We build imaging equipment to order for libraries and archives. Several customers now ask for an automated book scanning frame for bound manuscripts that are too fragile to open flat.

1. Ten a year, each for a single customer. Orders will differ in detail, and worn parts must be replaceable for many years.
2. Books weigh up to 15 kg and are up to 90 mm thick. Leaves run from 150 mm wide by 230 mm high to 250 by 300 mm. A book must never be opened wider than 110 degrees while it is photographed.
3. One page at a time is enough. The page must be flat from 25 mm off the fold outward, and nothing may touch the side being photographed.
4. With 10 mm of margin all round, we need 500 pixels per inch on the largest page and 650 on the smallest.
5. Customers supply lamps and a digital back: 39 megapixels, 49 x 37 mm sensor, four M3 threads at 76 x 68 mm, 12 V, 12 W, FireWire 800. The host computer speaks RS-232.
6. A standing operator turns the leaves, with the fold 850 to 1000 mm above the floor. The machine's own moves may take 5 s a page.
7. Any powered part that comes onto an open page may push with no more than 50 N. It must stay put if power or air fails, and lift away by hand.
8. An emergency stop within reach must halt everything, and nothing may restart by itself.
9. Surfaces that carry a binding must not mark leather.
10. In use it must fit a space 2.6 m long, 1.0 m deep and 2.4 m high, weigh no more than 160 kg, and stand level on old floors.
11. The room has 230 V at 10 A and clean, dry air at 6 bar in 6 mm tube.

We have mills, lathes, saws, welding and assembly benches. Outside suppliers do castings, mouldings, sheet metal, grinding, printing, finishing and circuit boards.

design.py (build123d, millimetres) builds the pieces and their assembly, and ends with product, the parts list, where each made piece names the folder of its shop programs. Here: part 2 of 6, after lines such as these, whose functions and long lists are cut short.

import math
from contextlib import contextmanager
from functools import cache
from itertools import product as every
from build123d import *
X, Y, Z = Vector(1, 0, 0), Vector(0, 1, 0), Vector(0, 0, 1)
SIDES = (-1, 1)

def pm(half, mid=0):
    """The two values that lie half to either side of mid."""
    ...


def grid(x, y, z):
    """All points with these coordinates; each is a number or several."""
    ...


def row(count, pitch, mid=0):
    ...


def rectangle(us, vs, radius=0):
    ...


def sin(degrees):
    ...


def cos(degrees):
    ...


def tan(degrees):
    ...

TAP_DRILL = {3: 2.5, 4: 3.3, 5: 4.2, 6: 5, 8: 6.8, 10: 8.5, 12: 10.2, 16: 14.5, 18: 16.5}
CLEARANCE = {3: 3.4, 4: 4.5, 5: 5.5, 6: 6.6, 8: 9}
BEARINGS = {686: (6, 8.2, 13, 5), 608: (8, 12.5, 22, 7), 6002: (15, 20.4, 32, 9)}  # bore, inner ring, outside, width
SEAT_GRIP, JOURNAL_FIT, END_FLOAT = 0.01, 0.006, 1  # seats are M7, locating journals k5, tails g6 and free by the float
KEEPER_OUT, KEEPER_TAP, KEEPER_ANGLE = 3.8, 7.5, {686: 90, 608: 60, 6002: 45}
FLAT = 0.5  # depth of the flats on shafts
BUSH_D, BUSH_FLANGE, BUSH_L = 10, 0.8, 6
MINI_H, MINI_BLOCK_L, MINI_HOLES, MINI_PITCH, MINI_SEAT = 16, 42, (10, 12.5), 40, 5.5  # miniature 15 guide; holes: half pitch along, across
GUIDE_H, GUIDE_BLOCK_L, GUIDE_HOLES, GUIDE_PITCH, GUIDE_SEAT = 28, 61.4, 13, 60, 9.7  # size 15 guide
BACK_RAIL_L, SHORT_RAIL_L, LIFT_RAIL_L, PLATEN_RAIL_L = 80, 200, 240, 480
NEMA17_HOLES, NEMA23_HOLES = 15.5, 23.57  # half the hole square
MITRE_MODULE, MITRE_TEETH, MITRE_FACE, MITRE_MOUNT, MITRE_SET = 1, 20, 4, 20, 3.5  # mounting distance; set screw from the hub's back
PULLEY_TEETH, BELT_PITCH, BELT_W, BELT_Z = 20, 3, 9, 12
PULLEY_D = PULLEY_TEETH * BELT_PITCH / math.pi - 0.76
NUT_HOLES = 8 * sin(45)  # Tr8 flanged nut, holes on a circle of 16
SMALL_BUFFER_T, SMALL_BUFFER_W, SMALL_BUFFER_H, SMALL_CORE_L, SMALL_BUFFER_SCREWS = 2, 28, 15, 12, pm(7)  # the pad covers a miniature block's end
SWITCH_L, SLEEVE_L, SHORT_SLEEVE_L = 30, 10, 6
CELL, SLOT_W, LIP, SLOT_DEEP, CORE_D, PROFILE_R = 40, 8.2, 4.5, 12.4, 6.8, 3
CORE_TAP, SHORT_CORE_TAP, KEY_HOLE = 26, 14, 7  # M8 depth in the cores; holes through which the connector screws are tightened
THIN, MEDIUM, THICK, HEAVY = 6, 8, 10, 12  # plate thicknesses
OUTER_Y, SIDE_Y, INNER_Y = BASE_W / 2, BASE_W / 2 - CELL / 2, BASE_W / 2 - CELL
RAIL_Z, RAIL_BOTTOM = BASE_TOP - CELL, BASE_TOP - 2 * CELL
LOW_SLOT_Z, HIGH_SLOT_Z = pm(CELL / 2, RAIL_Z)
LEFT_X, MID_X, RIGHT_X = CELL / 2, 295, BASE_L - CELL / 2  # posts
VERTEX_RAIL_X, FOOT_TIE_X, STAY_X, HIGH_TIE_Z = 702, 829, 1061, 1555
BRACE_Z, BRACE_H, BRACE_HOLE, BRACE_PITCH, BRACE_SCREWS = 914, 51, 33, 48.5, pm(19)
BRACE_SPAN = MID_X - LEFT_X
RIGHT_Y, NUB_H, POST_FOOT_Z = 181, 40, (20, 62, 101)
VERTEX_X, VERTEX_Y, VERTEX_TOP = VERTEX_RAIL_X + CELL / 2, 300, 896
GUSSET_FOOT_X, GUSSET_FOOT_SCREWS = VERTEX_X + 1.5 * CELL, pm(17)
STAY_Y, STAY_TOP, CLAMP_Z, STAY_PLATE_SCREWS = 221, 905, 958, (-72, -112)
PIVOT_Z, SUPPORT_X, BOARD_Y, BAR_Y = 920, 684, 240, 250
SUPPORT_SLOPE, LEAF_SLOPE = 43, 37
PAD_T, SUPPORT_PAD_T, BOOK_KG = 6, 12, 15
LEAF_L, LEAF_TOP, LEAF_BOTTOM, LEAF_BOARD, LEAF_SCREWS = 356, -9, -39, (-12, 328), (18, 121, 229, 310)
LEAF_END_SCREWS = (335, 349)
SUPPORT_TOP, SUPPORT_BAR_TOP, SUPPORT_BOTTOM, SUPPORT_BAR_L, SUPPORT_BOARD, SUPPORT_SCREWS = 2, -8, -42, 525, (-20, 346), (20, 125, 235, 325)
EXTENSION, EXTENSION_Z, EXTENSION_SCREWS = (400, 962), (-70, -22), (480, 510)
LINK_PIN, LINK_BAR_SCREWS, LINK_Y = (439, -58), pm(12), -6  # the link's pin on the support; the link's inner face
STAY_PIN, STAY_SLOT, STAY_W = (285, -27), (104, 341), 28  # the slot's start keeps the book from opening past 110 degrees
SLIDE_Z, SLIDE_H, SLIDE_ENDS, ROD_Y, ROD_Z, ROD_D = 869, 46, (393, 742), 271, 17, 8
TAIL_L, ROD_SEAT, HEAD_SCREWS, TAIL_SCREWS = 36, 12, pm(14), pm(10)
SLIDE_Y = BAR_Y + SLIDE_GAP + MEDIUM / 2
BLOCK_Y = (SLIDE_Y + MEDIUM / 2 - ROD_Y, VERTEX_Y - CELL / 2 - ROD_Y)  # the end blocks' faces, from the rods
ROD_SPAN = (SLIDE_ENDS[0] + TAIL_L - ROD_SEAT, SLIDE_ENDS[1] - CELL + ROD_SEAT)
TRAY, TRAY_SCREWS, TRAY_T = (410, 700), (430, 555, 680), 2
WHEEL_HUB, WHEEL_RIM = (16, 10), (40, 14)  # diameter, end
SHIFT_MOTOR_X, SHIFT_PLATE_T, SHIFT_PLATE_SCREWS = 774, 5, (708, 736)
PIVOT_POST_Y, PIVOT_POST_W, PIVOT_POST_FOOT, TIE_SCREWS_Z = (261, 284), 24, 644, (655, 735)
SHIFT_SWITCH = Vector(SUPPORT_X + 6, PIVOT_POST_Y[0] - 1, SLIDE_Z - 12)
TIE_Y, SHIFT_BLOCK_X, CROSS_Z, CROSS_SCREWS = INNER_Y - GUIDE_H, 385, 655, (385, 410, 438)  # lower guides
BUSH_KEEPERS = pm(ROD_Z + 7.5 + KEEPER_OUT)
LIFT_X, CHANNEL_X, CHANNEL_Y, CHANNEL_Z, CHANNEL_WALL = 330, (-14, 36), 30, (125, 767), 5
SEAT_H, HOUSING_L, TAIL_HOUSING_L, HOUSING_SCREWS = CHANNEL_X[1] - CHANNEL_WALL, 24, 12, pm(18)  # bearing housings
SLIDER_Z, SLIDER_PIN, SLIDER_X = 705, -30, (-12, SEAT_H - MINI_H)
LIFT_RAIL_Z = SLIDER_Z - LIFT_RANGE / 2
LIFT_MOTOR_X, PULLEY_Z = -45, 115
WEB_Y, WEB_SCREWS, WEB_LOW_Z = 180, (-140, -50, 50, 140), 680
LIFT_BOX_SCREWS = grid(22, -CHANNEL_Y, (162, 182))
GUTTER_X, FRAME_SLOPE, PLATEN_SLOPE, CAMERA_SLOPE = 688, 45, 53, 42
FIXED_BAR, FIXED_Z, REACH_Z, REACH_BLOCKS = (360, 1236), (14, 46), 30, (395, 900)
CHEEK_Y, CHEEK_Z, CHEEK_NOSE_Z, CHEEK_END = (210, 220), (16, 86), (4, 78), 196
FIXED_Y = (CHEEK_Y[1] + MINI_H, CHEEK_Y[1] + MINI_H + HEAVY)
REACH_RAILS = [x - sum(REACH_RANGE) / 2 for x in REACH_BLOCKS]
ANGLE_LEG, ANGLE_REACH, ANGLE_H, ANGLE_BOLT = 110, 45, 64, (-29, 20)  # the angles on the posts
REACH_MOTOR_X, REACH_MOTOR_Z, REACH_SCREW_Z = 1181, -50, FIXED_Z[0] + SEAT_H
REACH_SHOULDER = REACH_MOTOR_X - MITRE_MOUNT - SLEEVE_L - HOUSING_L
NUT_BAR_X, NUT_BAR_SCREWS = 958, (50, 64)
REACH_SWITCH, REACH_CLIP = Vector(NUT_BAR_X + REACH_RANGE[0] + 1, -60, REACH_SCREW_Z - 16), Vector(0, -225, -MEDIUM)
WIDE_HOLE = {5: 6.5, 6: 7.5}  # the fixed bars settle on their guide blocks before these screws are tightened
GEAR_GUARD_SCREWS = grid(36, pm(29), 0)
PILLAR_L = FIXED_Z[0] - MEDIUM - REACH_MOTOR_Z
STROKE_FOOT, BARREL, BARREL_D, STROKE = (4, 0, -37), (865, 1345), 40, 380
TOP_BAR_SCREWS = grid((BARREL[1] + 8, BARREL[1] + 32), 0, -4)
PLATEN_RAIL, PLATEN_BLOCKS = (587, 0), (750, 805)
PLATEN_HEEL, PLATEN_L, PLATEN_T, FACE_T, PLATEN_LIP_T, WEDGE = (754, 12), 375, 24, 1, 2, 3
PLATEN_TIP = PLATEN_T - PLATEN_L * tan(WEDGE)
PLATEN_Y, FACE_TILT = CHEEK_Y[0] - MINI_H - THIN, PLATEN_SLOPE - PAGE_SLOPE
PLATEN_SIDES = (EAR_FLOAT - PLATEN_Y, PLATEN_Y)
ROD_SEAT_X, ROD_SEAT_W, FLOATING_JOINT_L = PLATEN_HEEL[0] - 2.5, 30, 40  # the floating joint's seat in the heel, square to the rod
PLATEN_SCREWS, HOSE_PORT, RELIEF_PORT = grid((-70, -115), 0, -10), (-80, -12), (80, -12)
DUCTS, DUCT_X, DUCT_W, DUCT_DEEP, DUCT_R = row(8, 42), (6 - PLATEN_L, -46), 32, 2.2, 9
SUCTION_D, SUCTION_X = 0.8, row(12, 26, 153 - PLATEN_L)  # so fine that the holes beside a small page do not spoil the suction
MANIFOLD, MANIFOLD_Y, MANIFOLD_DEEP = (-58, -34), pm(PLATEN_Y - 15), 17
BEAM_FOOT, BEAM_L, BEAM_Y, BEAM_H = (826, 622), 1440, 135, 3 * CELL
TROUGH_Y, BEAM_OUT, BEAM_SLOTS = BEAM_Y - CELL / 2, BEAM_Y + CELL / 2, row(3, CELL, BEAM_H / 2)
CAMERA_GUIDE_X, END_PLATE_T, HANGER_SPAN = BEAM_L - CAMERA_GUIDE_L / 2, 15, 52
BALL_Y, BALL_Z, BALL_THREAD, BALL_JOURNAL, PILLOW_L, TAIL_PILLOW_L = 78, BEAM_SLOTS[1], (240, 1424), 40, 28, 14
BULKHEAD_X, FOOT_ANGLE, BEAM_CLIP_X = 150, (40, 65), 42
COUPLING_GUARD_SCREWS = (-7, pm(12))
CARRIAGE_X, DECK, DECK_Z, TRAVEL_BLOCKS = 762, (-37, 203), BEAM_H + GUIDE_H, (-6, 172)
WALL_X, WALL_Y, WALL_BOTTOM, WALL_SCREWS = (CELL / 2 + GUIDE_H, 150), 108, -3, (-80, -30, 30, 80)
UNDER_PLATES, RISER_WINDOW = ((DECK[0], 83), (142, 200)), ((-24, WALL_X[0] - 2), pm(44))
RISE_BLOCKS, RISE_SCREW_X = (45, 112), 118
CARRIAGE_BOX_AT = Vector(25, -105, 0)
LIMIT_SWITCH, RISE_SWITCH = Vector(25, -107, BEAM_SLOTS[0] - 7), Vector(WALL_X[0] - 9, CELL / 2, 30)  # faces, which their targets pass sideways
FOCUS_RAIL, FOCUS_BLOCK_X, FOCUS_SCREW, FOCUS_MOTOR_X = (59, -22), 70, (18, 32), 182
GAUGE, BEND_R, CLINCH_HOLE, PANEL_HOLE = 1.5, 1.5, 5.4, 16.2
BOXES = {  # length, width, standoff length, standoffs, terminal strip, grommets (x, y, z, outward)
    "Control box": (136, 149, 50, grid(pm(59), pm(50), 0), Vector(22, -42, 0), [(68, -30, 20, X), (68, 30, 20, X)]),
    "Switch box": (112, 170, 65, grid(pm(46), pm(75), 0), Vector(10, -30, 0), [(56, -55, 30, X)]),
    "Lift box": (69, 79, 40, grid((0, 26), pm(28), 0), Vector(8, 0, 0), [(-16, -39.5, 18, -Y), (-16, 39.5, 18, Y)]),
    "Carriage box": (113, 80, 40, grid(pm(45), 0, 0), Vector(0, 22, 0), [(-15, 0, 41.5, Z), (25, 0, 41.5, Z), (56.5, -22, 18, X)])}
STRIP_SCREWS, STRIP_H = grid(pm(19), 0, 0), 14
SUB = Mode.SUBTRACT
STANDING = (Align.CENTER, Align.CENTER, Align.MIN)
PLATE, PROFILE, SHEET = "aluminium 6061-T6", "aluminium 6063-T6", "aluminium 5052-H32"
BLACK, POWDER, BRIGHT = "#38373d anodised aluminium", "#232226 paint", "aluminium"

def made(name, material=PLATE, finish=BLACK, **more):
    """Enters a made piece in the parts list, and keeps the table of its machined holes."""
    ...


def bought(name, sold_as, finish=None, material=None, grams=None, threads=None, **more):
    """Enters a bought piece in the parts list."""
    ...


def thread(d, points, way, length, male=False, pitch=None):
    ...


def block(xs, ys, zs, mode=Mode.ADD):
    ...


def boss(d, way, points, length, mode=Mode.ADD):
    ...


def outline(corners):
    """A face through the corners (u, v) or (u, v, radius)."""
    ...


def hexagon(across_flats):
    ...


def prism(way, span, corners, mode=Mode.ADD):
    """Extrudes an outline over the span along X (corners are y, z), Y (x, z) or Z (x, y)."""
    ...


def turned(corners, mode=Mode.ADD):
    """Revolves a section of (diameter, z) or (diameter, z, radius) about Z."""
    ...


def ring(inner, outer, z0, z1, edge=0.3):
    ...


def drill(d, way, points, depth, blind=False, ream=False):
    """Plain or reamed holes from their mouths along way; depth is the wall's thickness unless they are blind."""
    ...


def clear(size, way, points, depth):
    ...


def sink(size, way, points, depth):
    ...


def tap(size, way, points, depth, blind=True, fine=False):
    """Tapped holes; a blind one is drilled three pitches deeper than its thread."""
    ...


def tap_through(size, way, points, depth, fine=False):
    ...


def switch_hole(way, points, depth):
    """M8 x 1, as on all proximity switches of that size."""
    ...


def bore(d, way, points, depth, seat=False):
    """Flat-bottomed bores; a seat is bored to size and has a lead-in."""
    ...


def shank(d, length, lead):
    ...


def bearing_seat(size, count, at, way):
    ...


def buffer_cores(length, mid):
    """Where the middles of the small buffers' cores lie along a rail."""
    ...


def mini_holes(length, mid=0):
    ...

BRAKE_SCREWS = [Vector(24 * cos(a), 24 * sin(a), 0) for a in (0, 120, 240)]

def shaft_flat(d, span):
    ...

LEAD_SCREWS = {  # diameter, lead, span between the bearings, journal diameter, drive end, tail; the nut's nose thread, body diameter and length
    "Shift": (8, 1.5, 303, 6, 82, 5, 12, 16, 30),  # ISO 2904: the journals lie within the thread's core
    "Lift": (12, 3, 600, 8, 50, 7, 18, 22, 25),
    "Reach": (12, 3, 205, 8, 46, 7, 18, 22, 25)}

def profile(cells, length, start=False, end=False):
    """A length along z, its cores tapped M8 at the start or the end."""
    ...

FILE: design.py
@made("Gusset foot")
def make_gusset_foot():
    """Lies on the sole bar's end, and reaches along -y under the vertex post's gusset."""
    with BuildPart() as p:
        prism(Z, (0, THIN), rectangle(pm(CELL), (VERTEX_Y - SIDE_Y - CELL / 2, CELL / 2), 2))
        clear(6, Z, grid(GUSSET_FOOT_SCREWS, 0, 0), THIN)
        tap_through(6, Z, grid(0, VERTEX_Y - SIDE_Y, 0), THIN)
    return p.part


@made("Clamp pad", finish=BRIGHT)
def make_clamp_pad():
    with BuildPart() as p:
        prism(Z, (0, MEDIUM), rectangle(pm(17), pm(12), 3))
        clear(6, Z, grid(0, 0, 0), MEDIUM)
    return p.part


@made("Brace")
def make_brace():
    with BuildPart() as p:
        prism(Y, (0, THIN), rectangle(pm(BRACE_SPAN / 2 + 14), pm(BRACE_H / 2), 2))
        boss(BRACE_HOLE, Y, grid(row(5, BRACE_PITCH), 0, 0), THIN, SUB)
        clear(6, Y, grid(pm(BRACE_SPAN / 2), 0, BRACE_SCREWS), THIN)
    return p.part


@made("Post nub")
def make_post_nub():
    with BuildPart() as p:
        prism(Z, (0, NUB_H), rectangle(pm(CELL / 2), pm(CELL / 2), PROFILE_R))
        clear(8, -Z, grid(0, 0, NUB_H), NUB_H)
        bore(15, -Z, grid(0, 0, NUB_H), NUB_H - THICK)
        for side in SIDES:
            tap_through(8, Y * -side, grid(0, side * CELL / 2, POST_FOOT_Z[0]), 15)
    return p.part


@made("Post foot plate")
def make_post_foot_plate():
    with BuildPart() as p:
        prism(Y, pm(THIN / 2), [(-19, 2, 19), (19, 2, 19), (19, 121, 2), (-19, 121, 2)])
        clear(8, Y, grid(0, -THIN / 2, POST_FOOT_Z[0]), THIN)
        clear(6, Y, grid(0, -THIN / 2, POST_FOOT_Z[1:]), THIN)
    return p.part


@made("Stay plate", threads=thread(8, grid(0, -THICK / 2, 0), Y, THICK))
def make_stay_plate():
    with BuildPart() as p:
        prism(Y, pm(THICK / 2), [(-19, -127, 2), (19, -127, 2), (19, 19, 19), (-19, 19, 19)])
        tap_through(8, Y, grid(0, -THICK / 2, 0), THICK)
        clear(6, Y, grid(0, -THICK / 2, STAY_PLATE_SCREWS), THICK)
    return p.part


@made("Cleat", "acetal (POM)", "white plastic")
def make_cleat():
    with BuildPart() as p:
        prism(Y, (-THIN, 0), rectangle(pm(6), pm(38), 6))
        boss(22, -Y, grid(0, 0, pm(20)), THIN)
        clear(6, -Y, grid(0, 0, pm(20)), THIN)
    return p.part


@made("Tool holder")
def make_tool_holder():
    with BuildPart() as p:
        prism(Z, (0, HEAVY), [(-10, 0, 2), (38, 0, 3), (38, 20, 3), (14, 20, 3), (14, THIN, 3), (-10, THIN, 2)])
        clear(6, Y, grid(0, 0, HEAVY / 2), THIN)
        drill(6.2, Z, grid(28, 10, 0), HEAVY)
        tap_through(3, -X, grid(38, 10, HEAVY / 2), 10)
    return p.part


@bought("Thumb screw", "knurled thumb screw M3 x 10, with collar, head 12 x 7.5", "blackened steel", "stainless steel 303", 3.7, thread(3, grid(0, 0, 0), -Z, 10, male=True))
def make_thumb_screw():
    with BuildPart() as p:
        turned([*shank(3, 10, 0.36), (3, 0), (6, 0), (6, 5), (12, 5), (12, 7.5), (0, 7.5)])
    return p.part


@bought("Hex driver", "hexagon screwdriver 5 mm", "#e2b400 plastic", "steel and PP", 60)
def make_hex_driver():
    with BuildPart() as p:
        turned([(0, -76), (16, -76, 5), (19, -45), (12, -12), (14, 0), (6, 0), (6, 90), (0, 90)])
    return p.part


# ---- Right leaf ----

LEAF_BOARD_Z = LEAF_TOP - PAD_T - MEDIUM / 2
SUPPORT_BOARD_Z = SUPPORT_TOP - SUPPORT_PAD_T - MEDIUM / 2


@made("Leaf bar")
def make_leaf_bar():
    with BuildPart() as p:
        prism(Y, pm(THICK / 2), [(-15, 15, 14), (15, 15, 14), (15, LEAF_TOP, 5), (LEAF_L, LEAF_TOP, 2), (LEAF_L, LEAF_BOTTOM, 10),
                                 (68, LEAF_BOTTOM, 12), (46, -24, 10), (26, LEAF_BOTTOM, 8), (-5, LEAF_BOTTOM, 8), (-15, -15, 10)])
        tap_through(6, Y, grid(0, -THICK / 2, 0) + grid(STAY_PIN[0], -THICK / 2, STAY_PIN[1]), THICK)
        for side in SIDES:  # countersunk on both faces, so that one bar serves either side
            sink(4, Y * -side, grid(LEAF_SCREWS + LEAF_END_SCREWS, side * THICK / 2, LEAF_BOARD_Z), THICK)
    return p.part


def board(span, screws_x):
    """A plate with lightening slots under its felt, tapped in both edges."""
    block(span, pm(BOARD_Y), pm(MEDIUM / 2))
    for y in row(10, 42):
        prism(Z, pm(MEDIUM / 2), rectangle((span[0] + 30, span[1] - 30), pm(12, y), 12), SUB)
    for side in SIDES:
        tap(4, Y * -side, grid(screws_x, side * BOARD_Y, 0), 12)


@made("Leaf board")
def make_leaf_board():
    with BuildPart() as p:
        board(LEAF_BOARD, LEAF_SCREWS)
    return p.part


@made("Leaf pad", "felt", "#4b4a46 felt")
def make_leaf_pad():
    with BuildPart() as p:
        prism(Z, (0, PAD_T), rectangle(LEAF_BOARD, pm(BOARD_Y - 0.5), 1))
    return p.part


@made("Edge bar", finish="#9a9b9d anodised aluminium")
def make_edge_bar():
    with BuildPart() as p:
        block((0, LEAF_L - LEAF_BOARD[1]), pm(BOARD_Y), (-5, 10))
        for side in SIDES:
            tap(4, Y * -side, grid([x - LEAF_BOARD[1] for x in LEAF_END_SCREWS], side * BOARD_Y, 0), 12)
    return p.part


@made("Stay")
def make_stay():
    with BuildPart() as p:
        prism(Y, pm(THIN / 2), rectangle((-STAY_W / 2, STAY_SLOT[1] + STAY_W / 2), pm(STAY_W / 2), STAY_W / 2))
        prism(Y, pm(THIN / 2), rectangle((STAY_SLOT[0] - 4, STAY_SLOT[1] + 4), pm(4.15), 4.15), SUB)
        drill(BUSH_D, -Y, grid(0, THIN / 2, 0), THIN, ream=True)
    return p.part


@bought("Clamp knob", "knurled knob 35 with tapped bush M8", "#55555a plastic", "PA6 and steel", 30, thread(8, grid(0, 0, 0), Z, 18))
def make_clamp_knob():
    with BuildPart() as p:
        turned([(0, 19), (8, 19), (8, 0), (22, 0), (22, 8), (35, 10), (35, 22), (31, 24), (20, 24), (20, 23), (0, 23)])
        with Locations((0, 0, 8)), PolarLocations(18, 16):
            Cylinder(1.5, 16, align=STANDING, mode=SUB)
    return p.part


@made("Pivot nub")
def make_pivot_nub():
    foot = VERTEX_TOP - PIVOT_Z
    with BuildPart() as p:
        prism(Y, pm(19), [(-19, foot), (19, foot), (19, 24, 18), (-19, 24, 18)])
        clear(8, Z, grid(0, 0, foot), THIN)
        drill(14, -Z, grid(0, 0, 24), 30)
        bore(14, -Z, grid(0, 0, 24), 24 - foot - THIN)
        drill(BUSH_D, Y, grid(0, -19, 0), 38, ream=True)
    return p.part


# ---- Left support ----

SUPPORT_END_SCREWS = tuple(x - LEAF_BOARD[1] + SUPPORT_BOARD[1] for x in LEAF_END_SCREWS)
LINK_BAR_Z = (SUPPORT_BOTTOM + EXTENSION_Z[1]) / 2
END_BAR_X, END_BAR_Z = EXTENSION[1] - 25, EXTENSION_Z[0] + 12


@made("Support bar")
def make_support_bar():
    with BuildPart() as p:
        prism(Y, pm(THICK / 2), [(-12, 12, 11), (12, 12, 11), (12, SUPPORT_BAR_TOP, 5), (SUPPORT_BAR_L, SUPPORT_BAR_TOP, 2), (SUPPORT_BAR_L, SUPPORT_BOTTOM, 2), (-12, SUPPORT_BOTTOM, 10)])
        tap_through(6, Y, grid(0, -THICK / 2, 0), THICK)
        tap_through(6, Y, grid(EXTENSION_SCREWS, -THICK / 2, LINK_BAR_Z), THICK)
        for side in SIDES:
            sink(4, Y * -side, grid(SUPPORT_SCREWS + SUPPORT_END_SCREWS, side * THICK / 2, SUPPORT_BOARD_Z), THICK)
            sink(6, Y * -side, grid([LINK_PIN[0] + x for x in LINK_BAR_SCREWS], side * THICK / 2, LINK_BAR_Z), THICK)
    return p.part


@made("Support board")
def make_support_board():
    with BuildPart() as p:
        board(SUPPORT_BOARD, SUPPORT_SCREWS)
    return p.part


@made("Support pad", "felt", "#4b4a46 felt")
def make_support_pad():
    with BuildPart() as p:
        prism(Z, (0, SUPPORT_PAD_T), rectangle(SUPPORT_BOARD, pm(BOARD_Y - 0.5), 1))
    return p.part


@made("Extension bar")
def make_extension_bar():
    (start, end), (low, high) = EXTENSION, EXTENSION_Z
    with BuildPart() as p:
        prism(Y, pm(THICK / 2), [(start, high, 2), (end, high, 8), (end, low, 8), (start, low, 18)])
        clear(6, Y, grid([*EXTENSION_SCREWS, *(LINK_PIN[0] + x for x in LINK_BAR_SCREWS)], -THICK / 2, LINK_BAR_Z), THICK)
        clear(6, Y, grid([END_BAR_X + x for x in LINK_BAR_SCREWS], -THICK / 2, END_BAR_Z), THICK)
    return p.part


@made("Support cross bar")
def make_support_cross_bar():
    with BuildPart() as p:
        block(pm(20), pm(BOARD_Y - THICK), pm(10))
        clear(5, -Z, grid(pm(14), 0, 10), 20)
        for side in SIDES:
            tap(6, Y * -side, grid(LINK_BAR_SCREWS, side * (BOARD_Y - THICK), 0), 13)
    return p.part


@made("Link lug")
def make_link_lug():
    top = SUPPORT_BOTTOM - LINK_PIN[1]
    with BuildPart() as p:
        prism(Y, pm(THICK / 2), [(-20, top), (20, top), (20, -11, 10), (-20, -11, 10)])
        tap_through(6, Y, grid(0, -THICK / 2, 0), THICK)
        tap(5, -Z, grid(pm(14), 0, top), 12)
    return p.part


LINK_FOOT = Vector(LIFT_X + SLIDER_PIN, 0, SLIDER_Z)
LINK_HEAD = Vector(SUPPORT_X - LINK_PIN[0] * cos(SUPPORT_SLOPE) + LINK_PIN[1] * sin(SUPPORT_SLOPE), 0,
                   PIVOT_Z + LINK_PIN[0] * sin(SUPPORT_SLOPE) + LINK_PIN[1] * cos(SUPPORT_SLOPE))
LINK_L = (LINK_HEAD - LINK_FOOT).length


@made("Lift link")
def make_lift_link():
    with BuildPart() as p:
        prism(Y, (-THIN, 0), rectangle((-10, LINK_L + 10), pm(10), 10))
        drill(BUSH_D, -Y, grid((0, LINK_L), 0, 0), THIN, ream=True)
    return p.part


# ---- Horizontal slide: x from the base's left end, z from the screw ----

TAIL_SCREW_X = SLIDE_ENDS[0] + 10


@made("Slide bar")
def make_slide_bar():
    with BuildPart() as p:
        prism(Y, pm(MEDIUM / 2), rectangle(SLIDE_ENDS, pm(SLIDE_H / 2), 1))
        for side in SIDES:
            sink(6, Y * -side, grid(VERTEX_X, side * MEDIUM / 2, HEAD_SCREWS), MEDIUM)
        switch_hole(Y, grid(SHIFT_SWITCH.X, -MEDIUM / 2, SHIFT_SWITCH.Z - SLIDE_Z), MEDIUM)
        tap_through(5, Y, grid(TAIL_SCREW_X, -MEDIUM / 2, TAIL_SCREWS), MEDIUM)
        tap(4, Z, grid(TRAY_SCREWS + SHIFT_PLATE_SCREWS, 0, -SLIDE_H / 2), 9)
    return p.part


@made("Head block")
def make_head_block():
    with BuildPart() as p:
        block((0, CELL), BLOCK_Y, pm(SLIDE_H / 2))
        drill(10, X, grid(0, 0, 0), CELL)
        bearing_seat(686, 2, (CELL, 0, 0), -X)
        drill(ROD_D, X, grid(0, 0, pm(ROD_Z)), ROD_SEAT, blind=True, ream=True)
        clear(6, Y, grid(CELL / 2, BLOCK_Y[0], HEAD_SCREWS), BLOCK_Y[1] - BLOCK_Y[0])
    return p.part


@made("Tail block")
def make_tail_block():
    with BuildPart() as p:
        block((-TAIL_L, 0), BLOCK_Y, pm(SLIDE_H / 2))
        drill(10, -X, grid(0, 0, 0), 8, blind=True)
        bearing_seat(686, 1, (0, 0, 0), -X)
        drill(ROD_D, -X, grid(0, 0, pm(ROD_Z)), ROD_SEAT, blind=True, ream=True)
        clear(5, Y, grid(10 - TAIL_L, BLOCK_Y[0], TAIL_SCREWS), BLOCK_Y[1] - BLOCK_Y[0])
    return p.part


@bought("Guide rod", "hardened and ground linear shaft 8 h6 x 297", "chrome", "hardened shaft steel")
def make_guide_rod():
    with BuildPart() as p:
        ring(0, ROD_D - 0.01, 0, ROD_SPAN[1] - ROD_SPAN[0], 0.5)
    return p.part


@bought("Ball bush", "linear ball bush 8 x 15 x 24, standard, 274 N", "ground steel", "bearing steel", 14)
def make_ball_bush():
    with BuildPart() as p:
        ring(ROD_D + 0.04, 15, 0, PIVOT_POST_W, 0.4)
    return p.part


@made("Tray", SHEET)
def make_tray():
    with BuildPart() as p:
        prism(Z, (-TRAY_T, 0), rectangle(TRAY, pm(BAR_Y + THICK), 2))
        clear(4, Z, grid(TRAY_SCREWS, pm(SLIDE_Y), -TRAY_T), TRAY_T)
    return p.part


SHIFT_PLATE_HOLES = grid([x - SHIFT_MOTOR_X for x in SHIFT_PLATE_SCREWS], ROD_Y - SLIDE_Y, 0)


@made("Shift motor plate")
def make_shift_motor_plate():
    with BuildPart() as p:
        prism(Z, (0, SHIFT_PLATE_T), rectangle((VERTEX_RAIL_X - SHIFT_MOTOR_X, 22), pm(22), 2))
        prism(Z, (0, SHIFT_PLATE_T), rectangle((-90, SLIDE_ENDS[1] + 3 - SHIFT_MOTOR_X), (-40, 1 - BLOCK_Y[1]), 3), SUB)  # clears the vertex post
        drill(22.2, Z, grid(0, 0, 0), SHIFT_PLATE_T)  # NEMA 17 pilot
        clear(3, Z, grid(pm(NEMA17_HOLES), pm(NEMA17_HOLES), 0), SHIFT_PLATE_T)
        clear(4, Z, SHIFT_PLATE_HOLES, SHIFT_PLATE_T)
    return p.part


@made("Hand wheel")
def make_hand_wheel():
    (hub_d, hub_l), (rim, length) = WHEEL_HUB, WHEEL_RIM
    with BuildPart() as p:
        ring(0, hub_d, 0, length, 0.5)
        ring(0, rim, hub_l, length, 0.5)
        drill(6, Z, grid(0, 0, 0), length, ream=True)
        tap_through(3, -X, grid(hub_d / 2, 0, 4), 6)
    return p.part


@made("Pivot post")
def make_pivot_post():
    """The origin lies on the screw's axis; y points outward."""
    half, (inner, outer), top = PIVOT_POST_W / 2, [y - ROD_Y for y in PIVOT_POST_Y], PIVOT_Z - SLIDE_Z
    with BuildPart() as p:
        prism(Y, (inner, outer), [(-half, PIVOT_POST_FOOT - SLIDE_Z), (half, PIVOT_POST_FOOT - SLIDE_Z), (half, top + 20, half), (-half, top + 20, half)])
        drill(BUSH_D, -Y, grid(0, outer, top), outer - inner, ream=True)
        tap(6, -Y, grid(0, outer, [z - SLIDE_Z for z in TIE_SCREWS_Z]), 14)
        drill(15, X, grid(-half, 0, pm(ROD_Z)), PIVOT_POST_W, ream=True)
        tap_through(12, X, grid(-half, 0, 0), PIVOT_POST_W, fine=True)
        for end in SIDES:
            tap(4, X * -end, grid(end * half, 0, BUSH_KEEPERS), KEEPER_TAP)
    return p.part


@made("Tie bar")
def make_tie_bar():
    """The origin lies at the middle of the guide block."""
    end, top, foot = SUPPORT_X - SHIFT_BLOCK_X, CROSS_Z - HIGH_SLOT_Z, PIVOT_POST_FOOT - HIGH_SLOT_Z - 1
    lug, half = TIE_SCREWS_Z[1] - HIGH_SLOT_Z + 12, PIVOT_POST_W / 2
    with BuildPart() as p:
        prism(Y, pm(MEDIUM / 2), [(-22, -20, 3), (end - 45, -20, 10), (end - 26, foot, 5), (end + half, foot, 2), (end + half, lug, 4),
                                  (end - half, lug, 4), (end - 17, top + 27, 20), (end - 60, top, 20), (-22, top, 1)])
        clear(4, Y, grid(pm(GUIDE_HOLES), -MEDIUM / 2, pm(GUIDE_HOLES)), MEDIUM)
        clear(6, Y, grid(end, -MEDIUM / 2, [z - HIGH_SLOT_Z for z in TIE_SCREWS_Z]), MEDIUM)
        tap(4, -Z, grid([x - SHIFT_BLOCK_X for x in CROSS_SCREWS], 0, top), 12)
    return p.part


# ---- Support lift ----

@made("Cross plate")
def make_cross_plate():
    back = CHANNEL_X[1]
    half = [(back, TIE_Y, 1), (back + 83, TIE_Y, 2), (back + 83, TIE_Y - 25, 5), (back + 50, TIE_Y - 90, 20)]
    with BuildPart() as p:
        prism(Z, (0, THICK), half + [(x, -y, r) for x, y, r in reversed(half)])
        clear(4, Z, grid([x - LIFT_X for x in CROSS_SCREWS], pm(TIE_Y - MEDIUM / 2), 0) + grid(back + MEDIUM / 2, WEB_SCREWS, 0), THICK)
    return p.part


WEB_FOOT, HOUSING_Z = CROSS_Z + THICK, (CHANNEL_Z[0] + HOUSING_L / 2, CHANNEL_Z[1] - HOUSING_L / 2)
LIFT_BUFFERS = buffer_cores(LIFT_RAIL_L, LIFT_RAIL_Z)


@made("Column web")
def make_column_web():
    top = CHANNEL_Z[1] - WEB_FOOT
    with BuildPart() as p:
        prism(X, (0, MEDIUM), [(-WEB_Y, 0), (WEB_Y, 0), (WEB_Y, 15, 5), (CHANNEL_Y, top, 5), (-CHANNEL_Y, top, 5), (-WEB_Y, 15, 5)])
        clear(5, X, grid(0, HOUSING_SCREWS, HOUSING_Z[1] - WEB_FOOT) + grid(0, pm(20), WEB_LOW_Z - WEB_FOOT), MEDIUM)
        clear(4, X, grid(0, SMALL_BUFFER_SCREWS, LIFT_BUFFERS[1] - WEB_FOOT), MEDIUM)  # room for the tips of the buffer's screws
        tap(4, Z, grid(MEDIUM / 2, WEB_SCREWS, 0), 12)
    return p.part


@made("Lift channel", PROFILE)
def make_lift_channel():
    back = CHANNEL_X[1]
    with BuildPart() as p:
        block(CHANNEL_X, pm(CHANNEL_Y), CHANNEL_Z)
        block((CHANNEL_X[0], SEAT_H), pm(CHANNEL_Y - CHANNEL_WALL), CHANNEL_Z, SUB)
        clear(5, -X, grid(back, HOUSING_SCREWS, HOUSING_Z), CHANNEL_WALL)
        tap_through(5, -X, grid(back, pm(20), WEB_LOW_Z), CHANNEL_WALL)
        tap_through(3, -X, grid(back, 0, mini_holes(LIFT_RAIL_L, LIFT_RAIL_Z)), CHANNEL_WALL)
        tap_through(4, -X, grid(back, SMALL_BUFFER_SCREWS, LIFT_BUFFERS), CHANNEL_WALL)
        tap_through(4, Y, LIFT_BOX_SCREWS, CHANNEL_WALL)
        switch_hole(-Y, grid(0, CHANNEL_Y, SLIDER_Z + 14), CHANNEL_WALL)
    return p.part


def screw_housing(length, count):
    """The screw runs along z; the foot faces +x. The bearings are pressed home against a shoulder."""
    prism(Z, pm(length / 2), rectangle((CHANNEL_X[0], SEAT_H), pm(CHANNEL_Y - CHANNEL_WALL - 0.5), 2))
    drill(17, -Z, grid(0, 0, length / 2), length)
    bearing_seat(608, count, (0, 0, length / 2), -Z)
    tap(5, -X, grid(SEAT_H, HOUSING_SCREWS, 0), 14)


@made("Bearing housing")
def make_bearing_housing():
    with BuildPart() as p:
        screw_housing(HOUSING_L, 2)
        tap_through(5, -Z, grid(2, HOUSING_SCREWS, HOUSING_L / 2), HOUSING_L)
    return p.part


@made("Tail housing")
def make_tail_housing():
    with BuildPart() as p:
        screw_housing(TAIL_HOUSING_L, 1)
    return p.part


@made("Lift slider")
def make_lift_slider():
    front, back = SLIDER_X
    with BuildPart() as p:
        prism(Z, pm(20), [(back, -18), (back, 18), (front, 18), (front, 5, 6.5), (SLIDER_PIN - 9, 5), (SLIDER_PIN - 9, -5), (front, -5, 6.5), (front, -18)])
        tap_through(18, -Z, grid(0, 0, 20), 40)
        clear(3, -X, grid(back, pm(MINI_HOLES[1]), pm(MINI_HOLES[0])), back - front)
        tap_through(6, Y, grid(SLIDER_PIN, -5, 0), 10)
    return p.part


@made("Lift motor plate")
def make_lift_motor_plate():
    with BuildPart() as p:
        prism(Z, (-MEDIUM, 0), rectangle((LIFT_MOTOR_X - 32, CHANNEL_X[1]), pm(CHANNEL_Y), 3))
        prism(Z, (-MEDIUM, 0), rectangle(pm(20, LIFT_MOTOR_X), pm(19.2), 19.2), SUB)  # NEMA 23 pilot; the motor shifts on its screws to tension the belt
        boss(17, -Z, grid(0, 0, 0), MEDIUM, SUB)
        tap_through(4, -Z, grid(pm(NEMA23_HOLES, LIFT_MOTOR_X), pm(NEMA23_HOLES), 0), MEDIUM)
        sink(5, Z, grid(2, HOUSING_SCREWS, -MEDIUM), MEDIUM)
        tap_through(4, -Z, grid(LIFT_MOTOR_X / 2 - 8, pm(22), 0), MEDIUM)
    return p.part


@made("Belt guard", "PA12", "#38373d plastic")
def make_belt_guard():
    ears = grid(LIFT_MOTOR_X / 2 - 8, pm(22), 0)
    with BuildPart() as p:
        prism(Z, (-24, 0), rectangle((LIFT_MOTOR_X - 15, 15), pm(15), 15))
        prism(Z, (-4, 0), rectangle(pm(7, ears[0].X), pm(29), 7))
        prism(Z, (-22, 0), rectangle((LIFT_MOTOR_X - 13, 13), pm(13), 13), SUB)
        boss(CLEARANCE[4], -Z, ears, 4, SUB)
    return p.part


@bought("Pulley", "timing pulley HTD 3M, 20 teeth, 9 mm belt, bore 8", "aluminium", "aluminium", 9, thread(3, grid(8, 0, 3), -X, 4))
def make_pulley():
    with BuildPart() as p:
        turned([(8, 0), (16, 0), (16, 6), (23, 6), (23, 7), (PULLEY_D, 7), (PULLEY_D, 17), (23, 17), (23, 18), (8, 18)])
        with Locations((0, 0, 7)), PolarLocations(PULLEY_D / 2 - 0.3, PULLEY_TEETH):
            Cylinder(0.9, BELT_W + 1, align=STANDING, mode=SUB)
        boss(3, X, grid(0, 0, 3), 9, SUB)
    return p.part


@bought("Belt", "timing belt HTD 3M, 3 mm pitch, 150 long, 9 wide", "black rubber", "rubber", 3)
def make_belt():
    """The belt's back; its teeth are left out"""
    with BuildPart() as p:
        for r, mode in ((PULLEY_D / 2 + 1.2, Mode.ADD), (PULLEY_D / 2, SUB)):
            prism(Z, pm(BELT_W / 2), rectangle((LIFT_MOTOR_X - r, r), pm(r), r), mode)
    return p.part


# ---- Platen frame ----

ON_CHEEK = Pos(STROKE_FOOT) * Rot(Y=FRAME_SLOPE - PLATEN_SLOPE)
ON_EAR = Pos(0, 0, PLATEN_HEEL[1]) * Rot(Y=FACE_TILT)
ON_ROD_SEAT = ON_EAR.inverse() * Pos(ROD_SEAT_X - PLATEN_HEEL[0], 0, 0)
ANGLE_X = [post - CELL / 2 for post in (MID_X, LEFT_X)]
FIXED_BOLTS = [(GUTTER_X - x - ANGLE_BOLT[0]) / cos(FRAME_SLOPE) + REACH_Z * tan(FRAME_SLOPE) for x in ANGLE_X]
REACH_HOUSINGS = (REACH_SHOULDER - LEAD_SCREWS["Reach"][2] - TAIL_HOUSING_L / 2, REACH_SHOULDER + HOUSING_L / 2)
TAIL_PLATE_SCREWS, HEAD_PLATE_SCREWS = (-16, 28), pm(40)
PLATE_SCREWS = [REACH_HOUSINGS[0] + x for x in TAIL_PLATE_SCREWS] + [REACH_MOTOR_X + x for x in HEAD_PLATE_SCREWS]
REACH_BLOCK_HOLES = [x for mid in REACH_BLOCKS for x in pm(MINI_HOLES[0], mid)]


def seen_from(place, points, y):
    """Points of a tilted frame, set at y."""
    return [(place * Pos(p)).position + Y * y for p in points]


@made("Post angle", PROFILE)
def make_post_angle():
    """The long leg lies on the post's left face, the short one on the fixed bar."""
    with BuildPart() as p:
        prism(Z, pm(ANGLE_H / 2), [(0, 0), (0, ANGLE_LEG), (-THIN, ANGLE_LEG), (-THIN, THIN), (-ANGLE_REACH, THIN), (-ANGLE_REACH, 0)])
        drill(WIDE_HOLE[6], -X, grid(0, SIDE_Y - FIXED_Y[1], pm(16)), THIN)
        clear(8, Y, grid(ANGLE_BOLT[0], 0, pm(ANGLE_BOLT[1])), THIN)
    return p.part


@made("Fixed bar")
def make_fixed_bar():
    with BuildPart() as p:
        prism(Y, pm(HEAVY / 2), rectangle(FIXED_BAR, FIXED_Z, 4))
        clear(3, Y, grid(REACH_BLOCK_HOLES, -HEAVY / 2, pm(MINI_HOLES[1], REACH_Z)), HEAVY)
        tap_through(8, Y, grid(FIXED_BOLTS, -HEAVY / 2, REACH_Z), HEAVY)
        tap(5, Z, grid(PLATE_SCREWS, 0, FIXED_Z[0]), 14)
    return p.part


@made("Head plate")
def make_head_plate():
    with BuildPart() as p:
        prism(Z, (-MEDIUM, 0), rectangle(pm(55), pm(FIXED_Y[1]), 2))
        for side in SIDES:
            prism(Z, (-MEDIUM, 0), rectangle(pm(32), pm(65, side * 125), 15), SUB)
        drill(WIDE_HOLE[5], Z, grid(HEAD_PLATE_SCREWS, pm(sum(FIXED_Y) / 2), -MEDIUM), MEDIUM)
        tap_through(4, Z, [REACH_CLIP], MEDIUM)
        sink(5, Z, grid(REACH_HOUSINGS[1] - REACH_MOTOR_X, HOUSING_SCREWS, -MEDIUM), MEDIUM)
        clear(4, Z, grid(pm(NEMA23_HOLES), pm(NEMA23_HOLES), -MEDIUM), MEDIUM)
        drill(BUSH_D, -Z, grid(0, 0, 0), MEDIUM, ream=True)
        tap_through(4, -Z, GEAR_GUARD_SCREWS, MEDIUM)
    return p.part


@made("Gear guard", "PA12", "#38373d plastic")
def make_gear_guard():
    """A hood over the mitre gears; the bearing housing closes its open end."""
    mouth, high = 1 - MITRE_MOUNT - SLEEVE_L, SEAT_H + 15
    with BuildPart() as p:
        prism(Y, pm(16), [(mouth, 0), (43, 0), (43, 4), (17, 4, 3), (17, high, 14), (mouth, high)])
        prism(Z, (0, 4), rectangle(pm(7, GEAR_GUARD_SCREWS[0].X), pm(36), 7))
        prism(Y, pm(14), [(mouth, 0), (15, 0), (15, high - 2, 12), (mouth, high - 2)], SUB)
        boss(CLEARANCE[4], Z, GEAR_GUARD_SCREWS, 4, SUB)
    return p.part


@made("Tail plate")
def make_tail_plate():
    with BuildPart() as p:
        prism(Z, (-MEDIUM, 0), rectangle((TAIL_PLATE_SCREWS[0] - 8, TAIL_PLATE_SCREWS[1] + 8), pm(FIXED_Y[1]), 2))
        drill(WIDE_HOLE[5], Z, grid(TAIL_PLATE_SCREWS, pm(sum(FIXED_Y) / 2), -MEDIUM), MEDIUM)
        sink(5, Z, grid(0, HOUSING_SCREWS, -MEDIUM), MEDIUM)
        switch_hole(Z, grid(REACH_SWITCH.X - REACH_HOUSINGS[0], REACH_SWITCH.Y, -MEDIUM), MEDIUM)
    return p.part


@made("Motor pillar")
def make_motor_pillar():
    with BuildPart() as p:
        ring(0, 9, 0, PILLAR_L)
        tap(4, Z, grid(0, 0, 0), 10)
        tap(4, -Z, grid(0, 0, PILLAR_L), 10)
    return p.part


JACK, JACK_D, JACK_FLAT = (REACH_MOTOR_Z + 23, REACH_SCREW_Z - 9), 7.98, 11


@made("Jack shaft", "stainless steel 303", "stainless steel")
def make_jack_shaft():
    length = JACK[1] - JACK[0]
    with BuildPart() as p:
        ring(0, JACK_D, 0, length, 0.5)
        shaft_flat(8, (0, JACK_FLAT))
        shaft_flat(8, (length - JACK_FLAT, length))
    return p.part


# The rigid coupling makes the motor the jack shaft's second bearing
COUPLINGS = {"Reach coupling": ("rigid", 8, 20, 25), "Travel coupling": ("flexible beam", 12, 25, 30)}  # kind, second bore, outside, length
for name, (kind, second, outside, length) in COUPLINGS.items():
    bought(name, f"{kind} coupling {outside} x {length}, bores 8 and {second}", BLACK, "aluminium",
           threads=thread(3, grid(outside / 2, 0, 4), -X, outside / 2 - 4) + thread(3, grid(outside / 2, 0, length - 4), -X, (outside - second) / 2))


def make_coupling(name):
    kind, second, outside, length = COUPLINGS[name]
    with BuildPart() as p:
        turned([(8, 0), (outside, 0), (outside, length), (second, length), (second, length / 2), *([(8, length / 2)] if second > 8 else [])])
        for z in row(0 if kind == "rigid" else 4, 2, length / 2):
            turned(rectangle((outside - 3, outside + 1), pm(0.25, z)), SUB)
        boss(3, X, grid(0, 0, (4, length - 4)), outside, SUB)
    return p.part


@made("Cheek")
def make_cheek():
    (low, high), (nose_low, nose_high), face = CHEEK_Z, CHEEK_NOSE_Z, -THICK / 2
    with BuildPart() as p:
        prism(Y, pm(THICK / 2), [(CHEEK_END, nose_low, 4), (400, nose_low, 200), (480, low, 200), (1000, low, 20), (1046, 52, 30), (1398, 134, 4), (1391, 166, 4),
                                 (1040, high, 200), (815, high, 200), (740, nose_high, 200), (CHEEK_END, nose_high, 52)])
        tap_through(3, Y, grid([x for mid in REACH_RAILS for x in mini_holes(SHORT_RAIL_L, mid)], face, REACH_Z), THICK)
        tap_through(3, Y, seen_from(ON_CHEEK, grid(mini_holes(PLATEN_RAIL_L, PLATEN_RAIL[0]), 0, PLATEN_RAIL[1]), face), THICK)
        tap_through(4, Y, grid(buffer_cores(SHORT_RAIL_L, REACH_RAILS[1]), face, [REACH_Z + z for z in SMALL_BUFFER_SCREWS]), THICK)
        for side in SIDES:
            sink(5, Y * side, grid(NUT_BAR_X, side * face, NUT_BAR_SCREWS) + seen_from(ON_CHEEK, TOP_BAR_SCREWS, side * face), THICK)
    return p.part


@made("Nut bar")
def make_nut_bar():
    with BuildPart() as p:
        block(pm(7.5), pm(CHEEK_Y[0]), (-15, 25))
        tap_through(18, X, grid(-7.5, 0, 0), 15)
        for side in SIDES:
            tap(5, Y * -side, grid(0, side * CHEEK_Y[0], [z - REACH_SCREW_Z for z in NUT_BAR_SCREWS]), 12)
    return p.part

@made("Top bar")
def make_top_bar():
    with BuildPart() as p:
        block((0, 40), pm(CHEEK_Y[0]), pm(12.5))
        tap_through(16, X, grid(0, 0, 0), 40)
        for side in SIDES:
            tap(5, Y * -side, seen_from(Pos(-BARREL[1], 0, 0), TOP_BAR_SCREWS, side * CHEEK_Y[0]), 12)
    return p.part


# Air cylinders: the rear stud's shoulder on z = 0, the rod along +z, the ports toward +x; the stud goes in with thread lock
CYLINDERS = {  # sold as; outside, bore, length, cap, rear stud and its length, rod, rod thread, rod out of the nose, port; grams of body and rod
    "Platen cylinder": (f"round air cylinder 38 x {STROKE}, double-acting, low friction (moves at 0.1 bar), rubber bumpers, magnetic piston", BARREL_D, 38, BARREL[1] - BARREL[0], 32, 16, 22, 12, 10, 73, 9.73, 850, 540),
    "Back cylinder": ("round air cylinder 16 x 25, double-acting", 18, 16, 77, 14, 10, 8, 6, 6, 58, 5, 45, 32)}
for name, (sold_as, outside, _, length, cap, stud, stud_l, _, end, out, port, body_g, rod_g) in CYLINDERS.items():
    bought(name, sold_as, "stainless steel", "stainless steel 304 and aluminium", body_g, thread(stud, grid(0, 0, 0), -Z, stud_l, male=True)
           + thread(port, grid(outside / 2, 0, (cap / 2, length - cap / 2)), -X, outside / 4, pitch=0.907 if port > 5 else 0.8))
    bought(f"{name} rod", sold_as, "chrome", "stainless steel", rod_g, thread(end, grid(0, 0, length + out - 6), Z, 18, male=True))


def make_cylinder(name):
    _, outside, inside, length, cap, stud, stud_l, rod, _, _, port = CYLINDERS[name][:11]
    nose = length + cap / 2
    with BuildPart() as p:
        turned([*shank(stud, stud_l, 0.8), (stud, 0), (outside - 2, 0), (outside, 1), (outside, length - 1), (outside - 2, length), (2 * rod, length), (2 * rod, nose),
                (rod + 0.06, nose), (rod + 0.06, length - cap), (inside, length - cap), (inside, cap), (0, cap)])
        for z in (cap - 3, length - cap + 3):
            turned(rectangle((outside - 1.2, outside + 1), pm(1, z)), SUB)  # the barrel is rolled into the caps
        boss(port, -X, grid(outside / 2, 0, (cap / 2, length - cap / 2)), outside / 4, SUB)
        boss(port / 3, Z, grid(outside / 3, 0, cap / 2), length - cap, SUB)
    return p.part


def make_cylinder_rod(name, stroke):
    _, _, inside, length, cap, _, _, rod, end, out = CYLINDERS[name][:10]
    with BuildPart() as p:
        ring(0, inside - 0.1, cap, length - cap - stroke)
        ring(0, rod, cap, length + out - 6)
        ring(0, end, cap, length + out + 12, 0.6)
    return p.part


for size in (6, 10, 12):
    bought(f"Thin nut M{size}", f"ISO4035 M{size}")
bought("Thin nut M8", "ISO4035 M8x1")


def make_nut(size, across_flats, high):
    with BuildPart() as p:
        prism(Z, (0, high), hexagon(across_flats))
        Hole(size / 2)
    return p.part


@bought("Floating joint", "floating rod joint M10, with thread lock", "zinc steel", "steel", 90, thread(10, grid(0, 0, 0), -Z, 16, male=True) + thread(10, grid(0, 0, FLOATING_JOINT_L), -Z, 14))
def make_floating_joint():
    """Drawn centred and in one piece"""
    with BuildPart() as p:
        turned([*shank(10, 16, 0.8), (10, 0), (14, 0), (14, 6), (22, 6), (22, 26), (17, 26), (17, FLOATING_JOINT_L), (10, FLOATING_JOINT_L), (10, 25), (0, 25)])
    return p.part


@bought("Throttle", "flow control elbow G1/8, throttling both ways, 6 mm tube", "#d9a066 plastic", "brass and PBT", 22, thread(9.73, grid(0, 0, 0), -Z, 6, True, 0.907))
def make_throttle():
    with BuildPart() as p:
        turned([(4, -6), (9.73, -6), (9.73, 0), (14, 0), (14, 17), (5, 17), (5, 22), (8, 22), (8, 27), (0, 27), (0, 13), (4, 13)])
        boss(11, X, grid(3, 0, 10), 17)
        boss(6.1, X, grid(0, 0, 10), 20, SUB)
    return p.part


@bought("Reed switch", "cylinder reed switch 24 V with band clip 40", "stainless steel", "stainless steel and PBT", 10)
def make_reed_switch():
    with BuildPart() as p:
        Cylinder(BARREL_D / 2 + 0.6, 8)
        block((0, BARREL_D / 2 + 7), pm(3), pm(12))
        Hole(BARREL_D / 2)
    return p.part


@made("Platen ear")
def make_platen_ear():
    heel, z = PLATEN_HEEL[0], PLATEN_RAIL[1]
    with BuildPart() as p:
        prism(Y, pm(THIN / 2), [(-127, 6, 3), (-40, z - 18, 10), (68, z - 18, 3), (68, z + 18, 3), (-127, 22, 3)])
        for side in SIDES:
            sink(3, Y * -side, grid([x for mid in PLATEN_BLOCKS for x in pm(MINI_HOLES[0], mid - heel)], side * THIN / 2, pm(MINI_HOLES[1], z)), THIN)
        drill(5.1, Y, seen_from(ON_EAR, PLATEN_SCREWS, -THIN / 2), THIN)
    return p.part


@made("Platen body")
def make_platen_body():
    """A wedge under z = 0, its heel on x = 0, with suction ducts under the face sheet."""
    with BuildPart() as p:
        prism(Y, PLATEN_SIDES, [(0, -FACE_T), (-PLATEN_L, -FACE_T), (-PLATEN_L, -PLATEN_TIP), (0, -PLATEN_T)])
        for y in DUCTS:
            prism(Z, (-FACE_T - DUCT_DEEP, 0), rectangle(DUCT_X, pm(DUCT_W / 2, y), DUCT_R), SUB)
        prism(Z, (-FACE_T - MANIFOLD_DEEP, 0), rectangle(MANIFOLD, MANIFOLD_Y, DUCT_R), SUB)
        ports = grid(0, *HOSE_PORT) + grid(0, *RELIEF_PORT)
        tap(16, -X, ports, 13)
        drill(TAP_DRILL[16], -X, ports, 38, blind=True)
        extrude(ON_ROD_SEAT * outline(rectangle((0, ROD_SEAT_W), pm(ROD_SEAT_W / 2 + DUCT_R), DUCT_R)), amount=PLATEN_T, both=True, mode=SUB)
        tap(10, Vector(-cos(FACE_TILT), 0, -sin(FACE_TILT)), [ON_ROD_SEAT.position], 17)
        for side, y in zip(SIDES, PLATEN_SIDES):
            tap(4, Y * -side, seen_from(WORLD, PLATEN_SCREWS, y), 12)
    return p.part


@made("Platen face", SHEET, "#a9aaac anodised aluminium")
def make_platen_face():
    with BuildPart() as p:
        with BuildSketch():
            add(outline(rectangle((-PLATEN_L, 0), PLATEN_SIDES, 1)))
            with Locations(*grid(SUCTION_X, [y for duct in DUCTS for y in pm(10.5, duct)], 0)):
                Circle(SUCTION_D / 2, mode=SUB)
        extrude(amount=FACE_T, dir=-Z)
    return p.part


@made("Platen lip", "felt", "#4b4a46 felt")
def make_platen_lip():
    """A soft edge on the tip, where the leaf bends into the gutter."""
    with BuildPart() as p:
        prism(X, (-PLATEN_LIP_T, 0), rectangle(PLATEN_SIDES, (-PLATEN_TIP, 0), 1))
    return p.part


@bought("Relief valve", "vacuum relief valve M16 x 1.5, opens at 0.05 bar, 300 l/min", "brass", "brass", 40, thread(16, grid(0, 0, 0), -Z, 11, male=True))
def make_relief_valve():
    """Drawn shut and in one piece"""
    with BuildPart() as p:
        turned([*shank(16, 11, 0.8), (16, 0), (17, 6), (17, 22, 1), (0, 22)])
        prism(Z, (0, 6), hexagon(19))
        boss(11, Z, grid(0, 0, (-11, 9)), 18, SUB)
    return p.part


@bought("Hose tail", "hose fitting M16 x 1.5 for 14 mm hose", "brass", "brass", 30, thread(16, grid(0, 0, 0), -Z, 11, male=True))
def make_hose_tail():
    with BuildPart() as p:
        turned([*shank(16, 11, 0.8), (16, 0), (13, 6), *[(d, z + dz) for z in (10, 16, 22) for d, dz in ((13, 0), (14.5, 0))], (13, 28), (0, 28)])
        prism(Z, (0, 6), hexagon(19))
        Hole(5.5)
    return p.part


@bought("Hose clip", "ear hose clip 18, band 7 wide", "stainless steel", "stainless steel 304")
def make_hose_clip():
    """Drawn with the hose's wall that it squeezes onto the barbs"""
    with BuildPart() as p:
        with Locations((0, 0, 19)):
            Cylinder(9.6, 7)
        block((0, 12.5), pm(3), pm(3.5, 19))
        Hole(7.25)
    return p.part


# ---- Camera rail ----

@made("Camera beam", PROFILE)
def make_camera_beam():
    with BuildPart() as p:
        profile(3, BEAM_L, True, True)
        drill(KEY_HOLE, Y, grid(pm(CELL), -CELL / 2, BULKHEAD_X + HEAVY / 2), CELL)
    return p.part


@made("Beam end plate")
def make_beam_end_plate():
    with BuildPart() as p:
        prism(X, (0, END_PLATE_T), rectangle(pm(BEAM_OUT), (CELL, BEAM_H), 2))
        sink(8, -X, grid(END_PLATE_T, pm(BEAM_Y), BEAM_SLOTS[1:]), END_PLATE_T)
    return p.part


@made("Bulkhead")
def make_bulkhead():
    with BuildPart() as p:
        prism(X, (0, HEAVY), rectangle(pm(TROUGH_Y), (5, BEAM_H), 1))
        prism(X, (0, HEAVY), rectangle((-85, 30), (28, 97), 15), SUB)
        boss(38.4, X, grid(0, BALL_Y, BALL_Z), HEAVY, SUB)  # NEMA 23 pilot
        tap_through(4, X, grid(0, pm(NEMA23_HOLES, BALL_Y), pm(NEMA23_HOLES, BALL_Z)), HEAVY)
        for side in SIDES:
            tap(8, Y * -side, grid(HEAVY / 2, side * TROUGH_Y, BEAM_SLOTS[::2]), 23)
    return p.part


def pillow(length, count):
    """The screw runs along z; the foot faces +x. The bearings are pressed home against a shoulder."""
    foot = TROUGH_Y - BALL_Y
    side = [(foot, CELL + 10), (foot - THICK, CELL + 10), (foot - THICK, 24, 7), (-24, 24, 8)]
    prism(Z, pm(length / 2), side + [(c[0], -c[1], *c[2:]) for c in reversed(side)])
    drill(25, -Z, grid(0, 0, length / 2), length)
    bearing_seat(6002, count, (0, 0, length / 2), -Z)
    clear(6, -X, grid(foot, pm(CELL), 0), THICK)


@made("Pillow block")
def make_pillow_block():
    with BuildPart() as p:
        pillow(PILLOW_L, 2)
        tap(4, X, grid(-24, COUPLING_GUARD_SCREWS[1], COUPLING_GUARD_SCREWS[0]), 8)
    return p.part


@made("Tail pillow block")
def make_tail_pillow_block():
    with BuildPart() as p:
        pillow(TAIL_PILLOW_L, 1)
    return p.part


@made("Coupling guard", SHEET, POWDER)
def make_coupling_guard():
    """A channel from the pillow block's back, on z = 0, to the bulkhead; the beam closes its open side."""
    with BuildPart() as p:
        fold(X, (BULKHEAD_X + HEAVY + 1 + PILLOW_L / 2 - BALL_THREAD[0], 1), pm(31.5 + GAUGE), (GAUGE, -50))
        boss(CLEARANCE[4], Z, grid(*COUPLING_GUARD_SCREWS, 0), GAUGE, SUB)
    return p.part


BALL_L = BALL_THREAD[1] - BALL_THREAD[0]
BALL_SCREW = f"ball screw and nut 20 x 5, thread {BALL_L} long, 15.2 kN"
BALL_NUT_HOLES = [Vector(0, 23.5 * sin(a), 23.5 * cos(a)) for a in (0, 45, 135, 180, 225, 315)]


@bought("Ball screw", BALL_SCREW, "bright steel", "bearing steel", 2750, thread(20, grid(0, 0, 0), Z, BALL_L, True, 5) + thread(15, grid(0, 0, -BALL_JOURNAL), Z, 12, True, 1))
def make_ball_screw():
    with BuildPart() as p:
        ring(0, 12, -BALL_JOURNAL - 20, 0, 0.5)
        ring(0, 15, -BALL_JOURNAL, 1, 0.5)
        boss(15 + JOURNAL_FIT, -Z, grid(0, 0, 0), 2 * BEARINGS[6002][3])
        ring(0, 20, 0, BALL_L, 0.5)
        ring(0, 15 - 2 * JOURNAL_FIT, BALL_L / 2, BALL_L + 13, 0.5)
        shaft_flat(12, (-BALL_JOURNAL - 20, -BALL_JOURNAL - 4))
    return p.part


@bought("Ball nut", BALL_SCREW, "grey steel", "bearing steel", 338, thread(20, grid(10, 0, 0), -X, 51, pitch=5))
def make_ball_nut():
    with BuildPart() as p:
        boss(58, X, grid(0, 0, 0), 10)
        block((0, 10), pm(22), pm(29), Mode.INTERSECT)
        boss(36, -X, grid(0, 0, 0), 41)
        boss(6.6, X, BALL_NUT_HOLES, 10, SUB)
        boss(20, -X, grid(10, 0, 0), 51, SUB)
    return p.part


@bought("Lock nut", "bearing lock nut M15 x 1, self-locking", "blackened steel", "steel", 14, thread(15, grid(0, 0, 0), Z, 7, pitch=1))
def make_lock_nut():
    with BuildPart() as p:
        turned([(15, 0), (20, 0), (25, 2), (25, 7), (15, 7)])
        with PolarLocations(12.5, 4):
            Box(4, 4, 14, mode=SUB)
    return p.part


BRAKE = "spring-applied brake 1 N m, 24 V, bore 8, 56 x 29"


@bought("Brake body", BRAKE, "zinc steel", "mild steel S235", 305)
def make_brake_body():
    with BuildPart() as p:
        ring(16, 56, 5.1, 29, 0.5)
        boss(5.5, Z, BRAKE_SCREWS, 6)
        boss(3.2, Z, BRAKE_SCREWS, 29, SUB)
    return p.part


@bought("Brake rotor", BRAKE, "black linings", "steel hub, aluminium disc with linings", 25)
def make_brake_rotor():
    with BuildPart() as p:
        turned([(8, 0.2), (41, 0.2), (41, 4.9), (14, 4.9), (14, 10), (8, 10)])
        block((4 - FLAT, 5), pm(3), (0.2, 10))  # D bore
    return p.part


@made("Hanger plate")
def make_hanger_plate():
    reach, rise = HANGER_SPAN * cos(CAMERA_SLOPE), HANGER_SPAN * sin(CAMERA_SLOPE)
    half = [(reach + 20, rise + 22, 4), (reach - 12, rise + 22, 4), (-20, 22, 4), (-reach - 20, 12 - rise, 4)]
    with BuildPart() as p:
        prism(Y, pm(THIN / 2), half + [(-x, -z, r) for x, z, r in half])
        clear(6, Y, [Vector(side * reach, -THIN / 2, side * rise) for side in SIDES], THIN)
        clear(8, Y, grid(0, -THIN / 2, 0), THIN)
    return p.part


@bought("Thick washer", "thick washer 8.4 x 23 x 4, DIN 6340", "blackened steel", "steel")
def make_thick_washer():
    with BuildPart() as p:
        ring(8.4, 23, 0, 4)
    return p.part


def beam_slot_z(x):
    """Height of the beams' lowest slot at x."""
    return BEAM_FOOT[1] + (x - BEAM_FOOT[0]) * tan(CAMERA_SLOPE) + BEAM_SLOTS[0] / cos(CAMERA_SLOPE)


@made("Foot angle", PROFILE, BRIGHT)
def make_foot_angle():
    wide, high = FOOT_ANGLE
    with BuildPart() as p:
        prism(X, pm(CELL / 2), [(0, 0), (wide, 0), (wide, THIN), (THIN, THIN), (THIN, high), (0, high)])
        clear(6, Z, grid(0, 25, 0), THIN)
        clear(6, Y, grid(0, 0, beam_slot_z(FOOT_TIE_X) - RAIL_Z), THIN)
    return p.part


# ---- Carriage ----

WALL_TOPS = [x + HEAVY / 2 for x in WALL_X]


@made("Deck")
def make_deck():
    with BuildPart() as p:
        prism(Z, (0, MEDIUM), rectangle(DECK, pm(BEAM_Y + 17), 4))
        prism(Z, (0, MEDIUM), rectangle(*RISER_WINDOW, 4), SUB)
        boss(36, Z, grid(RISE_SCREW_X, -60, 0), MEDIUM, SUB)  # cable way
        clear(4, Z, [at + d for at in grid(TRAVEL_BLOCKS, pm(BEAM_Y), 0) for d in grid(pm(GUIDE_HOLES), pm(GUIDE_HOLES), 0)], MEDIUM)
        sink(5, -Z, grid(WALL_TOPS, WALL_SCREWS, MEDIUM), MEDIUM)
        drill(10.5, Z, grid(RISE_SCREW_X, 0, 0), MEDIUM)
        clear(3, Z, grid(pm(NUT_HOLES, RISE_SCREW_X), pm(NUT_HOLES), 0), MEDIUM)
    return p.part


def carriage_wall():
    prism(X, (0, HEAVY), rectangle(pm(WALL_Y), (WALL_BOTTOM, DECK_Z), 1))
    boss(36.5, X, grid(0, BALL_Y, BALL_Z), HEAVY, SUB)
    prism(X, (0, HEAVY), rectangle((-BEAM_Y, -93), (-CELL, BEAM_SLOTS[0] + 10), 4), SUB)  # passes the limit switch's target
    for way, z in ((Z, WALL_BOTTOM), (-Z, DECK_Z)):
        tap(5, way, grid(HEAVY / 2, WALL_SCREWS, z), 14)


@made("Nut wall")
def make_nut_wall():
    with BuildPart() as p:
        carriage_wall()
        tap_through(6, X, [at + Vector(0, BALL_Y, BALL_Z) for at in BALL_NUT_HOLES], HEAVY)
        clear(4, X, grid(0, pm(GUIDE_HOLES, -CELL / 2), [z for mid in RISE_BLOCKS for z in pm(GUIDE_HOLES, mid)]), HEAVY)
        switch_hole(X, grid(0, RISE_SWITCH.Y, RISE_SWITCH.Z), HEAVY)
    return p.part


@made("Rear wall")
def make_rear_wall():
    with BuildPart() as p:
        carriage_wall()
        prism(X, (0, HEAVY), rectangle((-80, 35), (25, 120), 15), SUB)
    return p.part


@made("Home target", "stainless steel 303", "stainless steel")
def make_home_target():
    with BuildPart() as p:
        ring(0, 12, 0, 15)
        clear(6, Z, grid(0, 0, 0), 15)
    return p.part


@made("Under plate")
def make_under_plate():
    with BuildPart() as p:
        prism(Z, (-MEDIUM, 0), rectangle(UNDER_PLATES[0], pm(BEAM_OUT - 2), 3))
        prism(Z, (-MEDIUM, 0), rectangle(*RISER_WINDOW, 4), SUB)
        sink(5, Z, grid(WALL_TOPS[0], WALL_SCREWS, -MEDIUM), MEDIUM)
        tap_through(4, -Z, [CARRIAGE_BOX_AT + at for at in BOXES["Carriage box"][3]], MEDIUM)
        tap_through(3, -Z, moved(STRIP_SCREWS, CARRIAGE_BOX_AT - BOXES["Carriage box"][4]), MEDIUM)
        switch_hole(-Z, grid(LIMIT_SWITCH.X, LIMIT_SWITCH.Y, 0), MEDIUM)
    return p.part


@made("Keeper plate")
def make_keeper_plate():
    with BuildPart() as p:
        prism(Z, (-MEDIUM, 0), rectangle(UNDER_PLATES[1], (-BEAM_Y - 5, BEAM_OUT - 2), 3))  # the near end stays out of the zone switch's range
        sink(5, Z, grid(WALL_TOPS[1], WALL_SCREWS, -MEDIUM), MEDIUM)
    return p.part


# ---- Camera head ----

NOSE_SCREWS, STAGE_DOWELS, FOCUS_PLATE_SCREWS = pm(30), pm(42), grid(FOCUS_MOTOR_X - MEDIUM / 2, pm(24, FOCUS_SCREW[0]), 0)
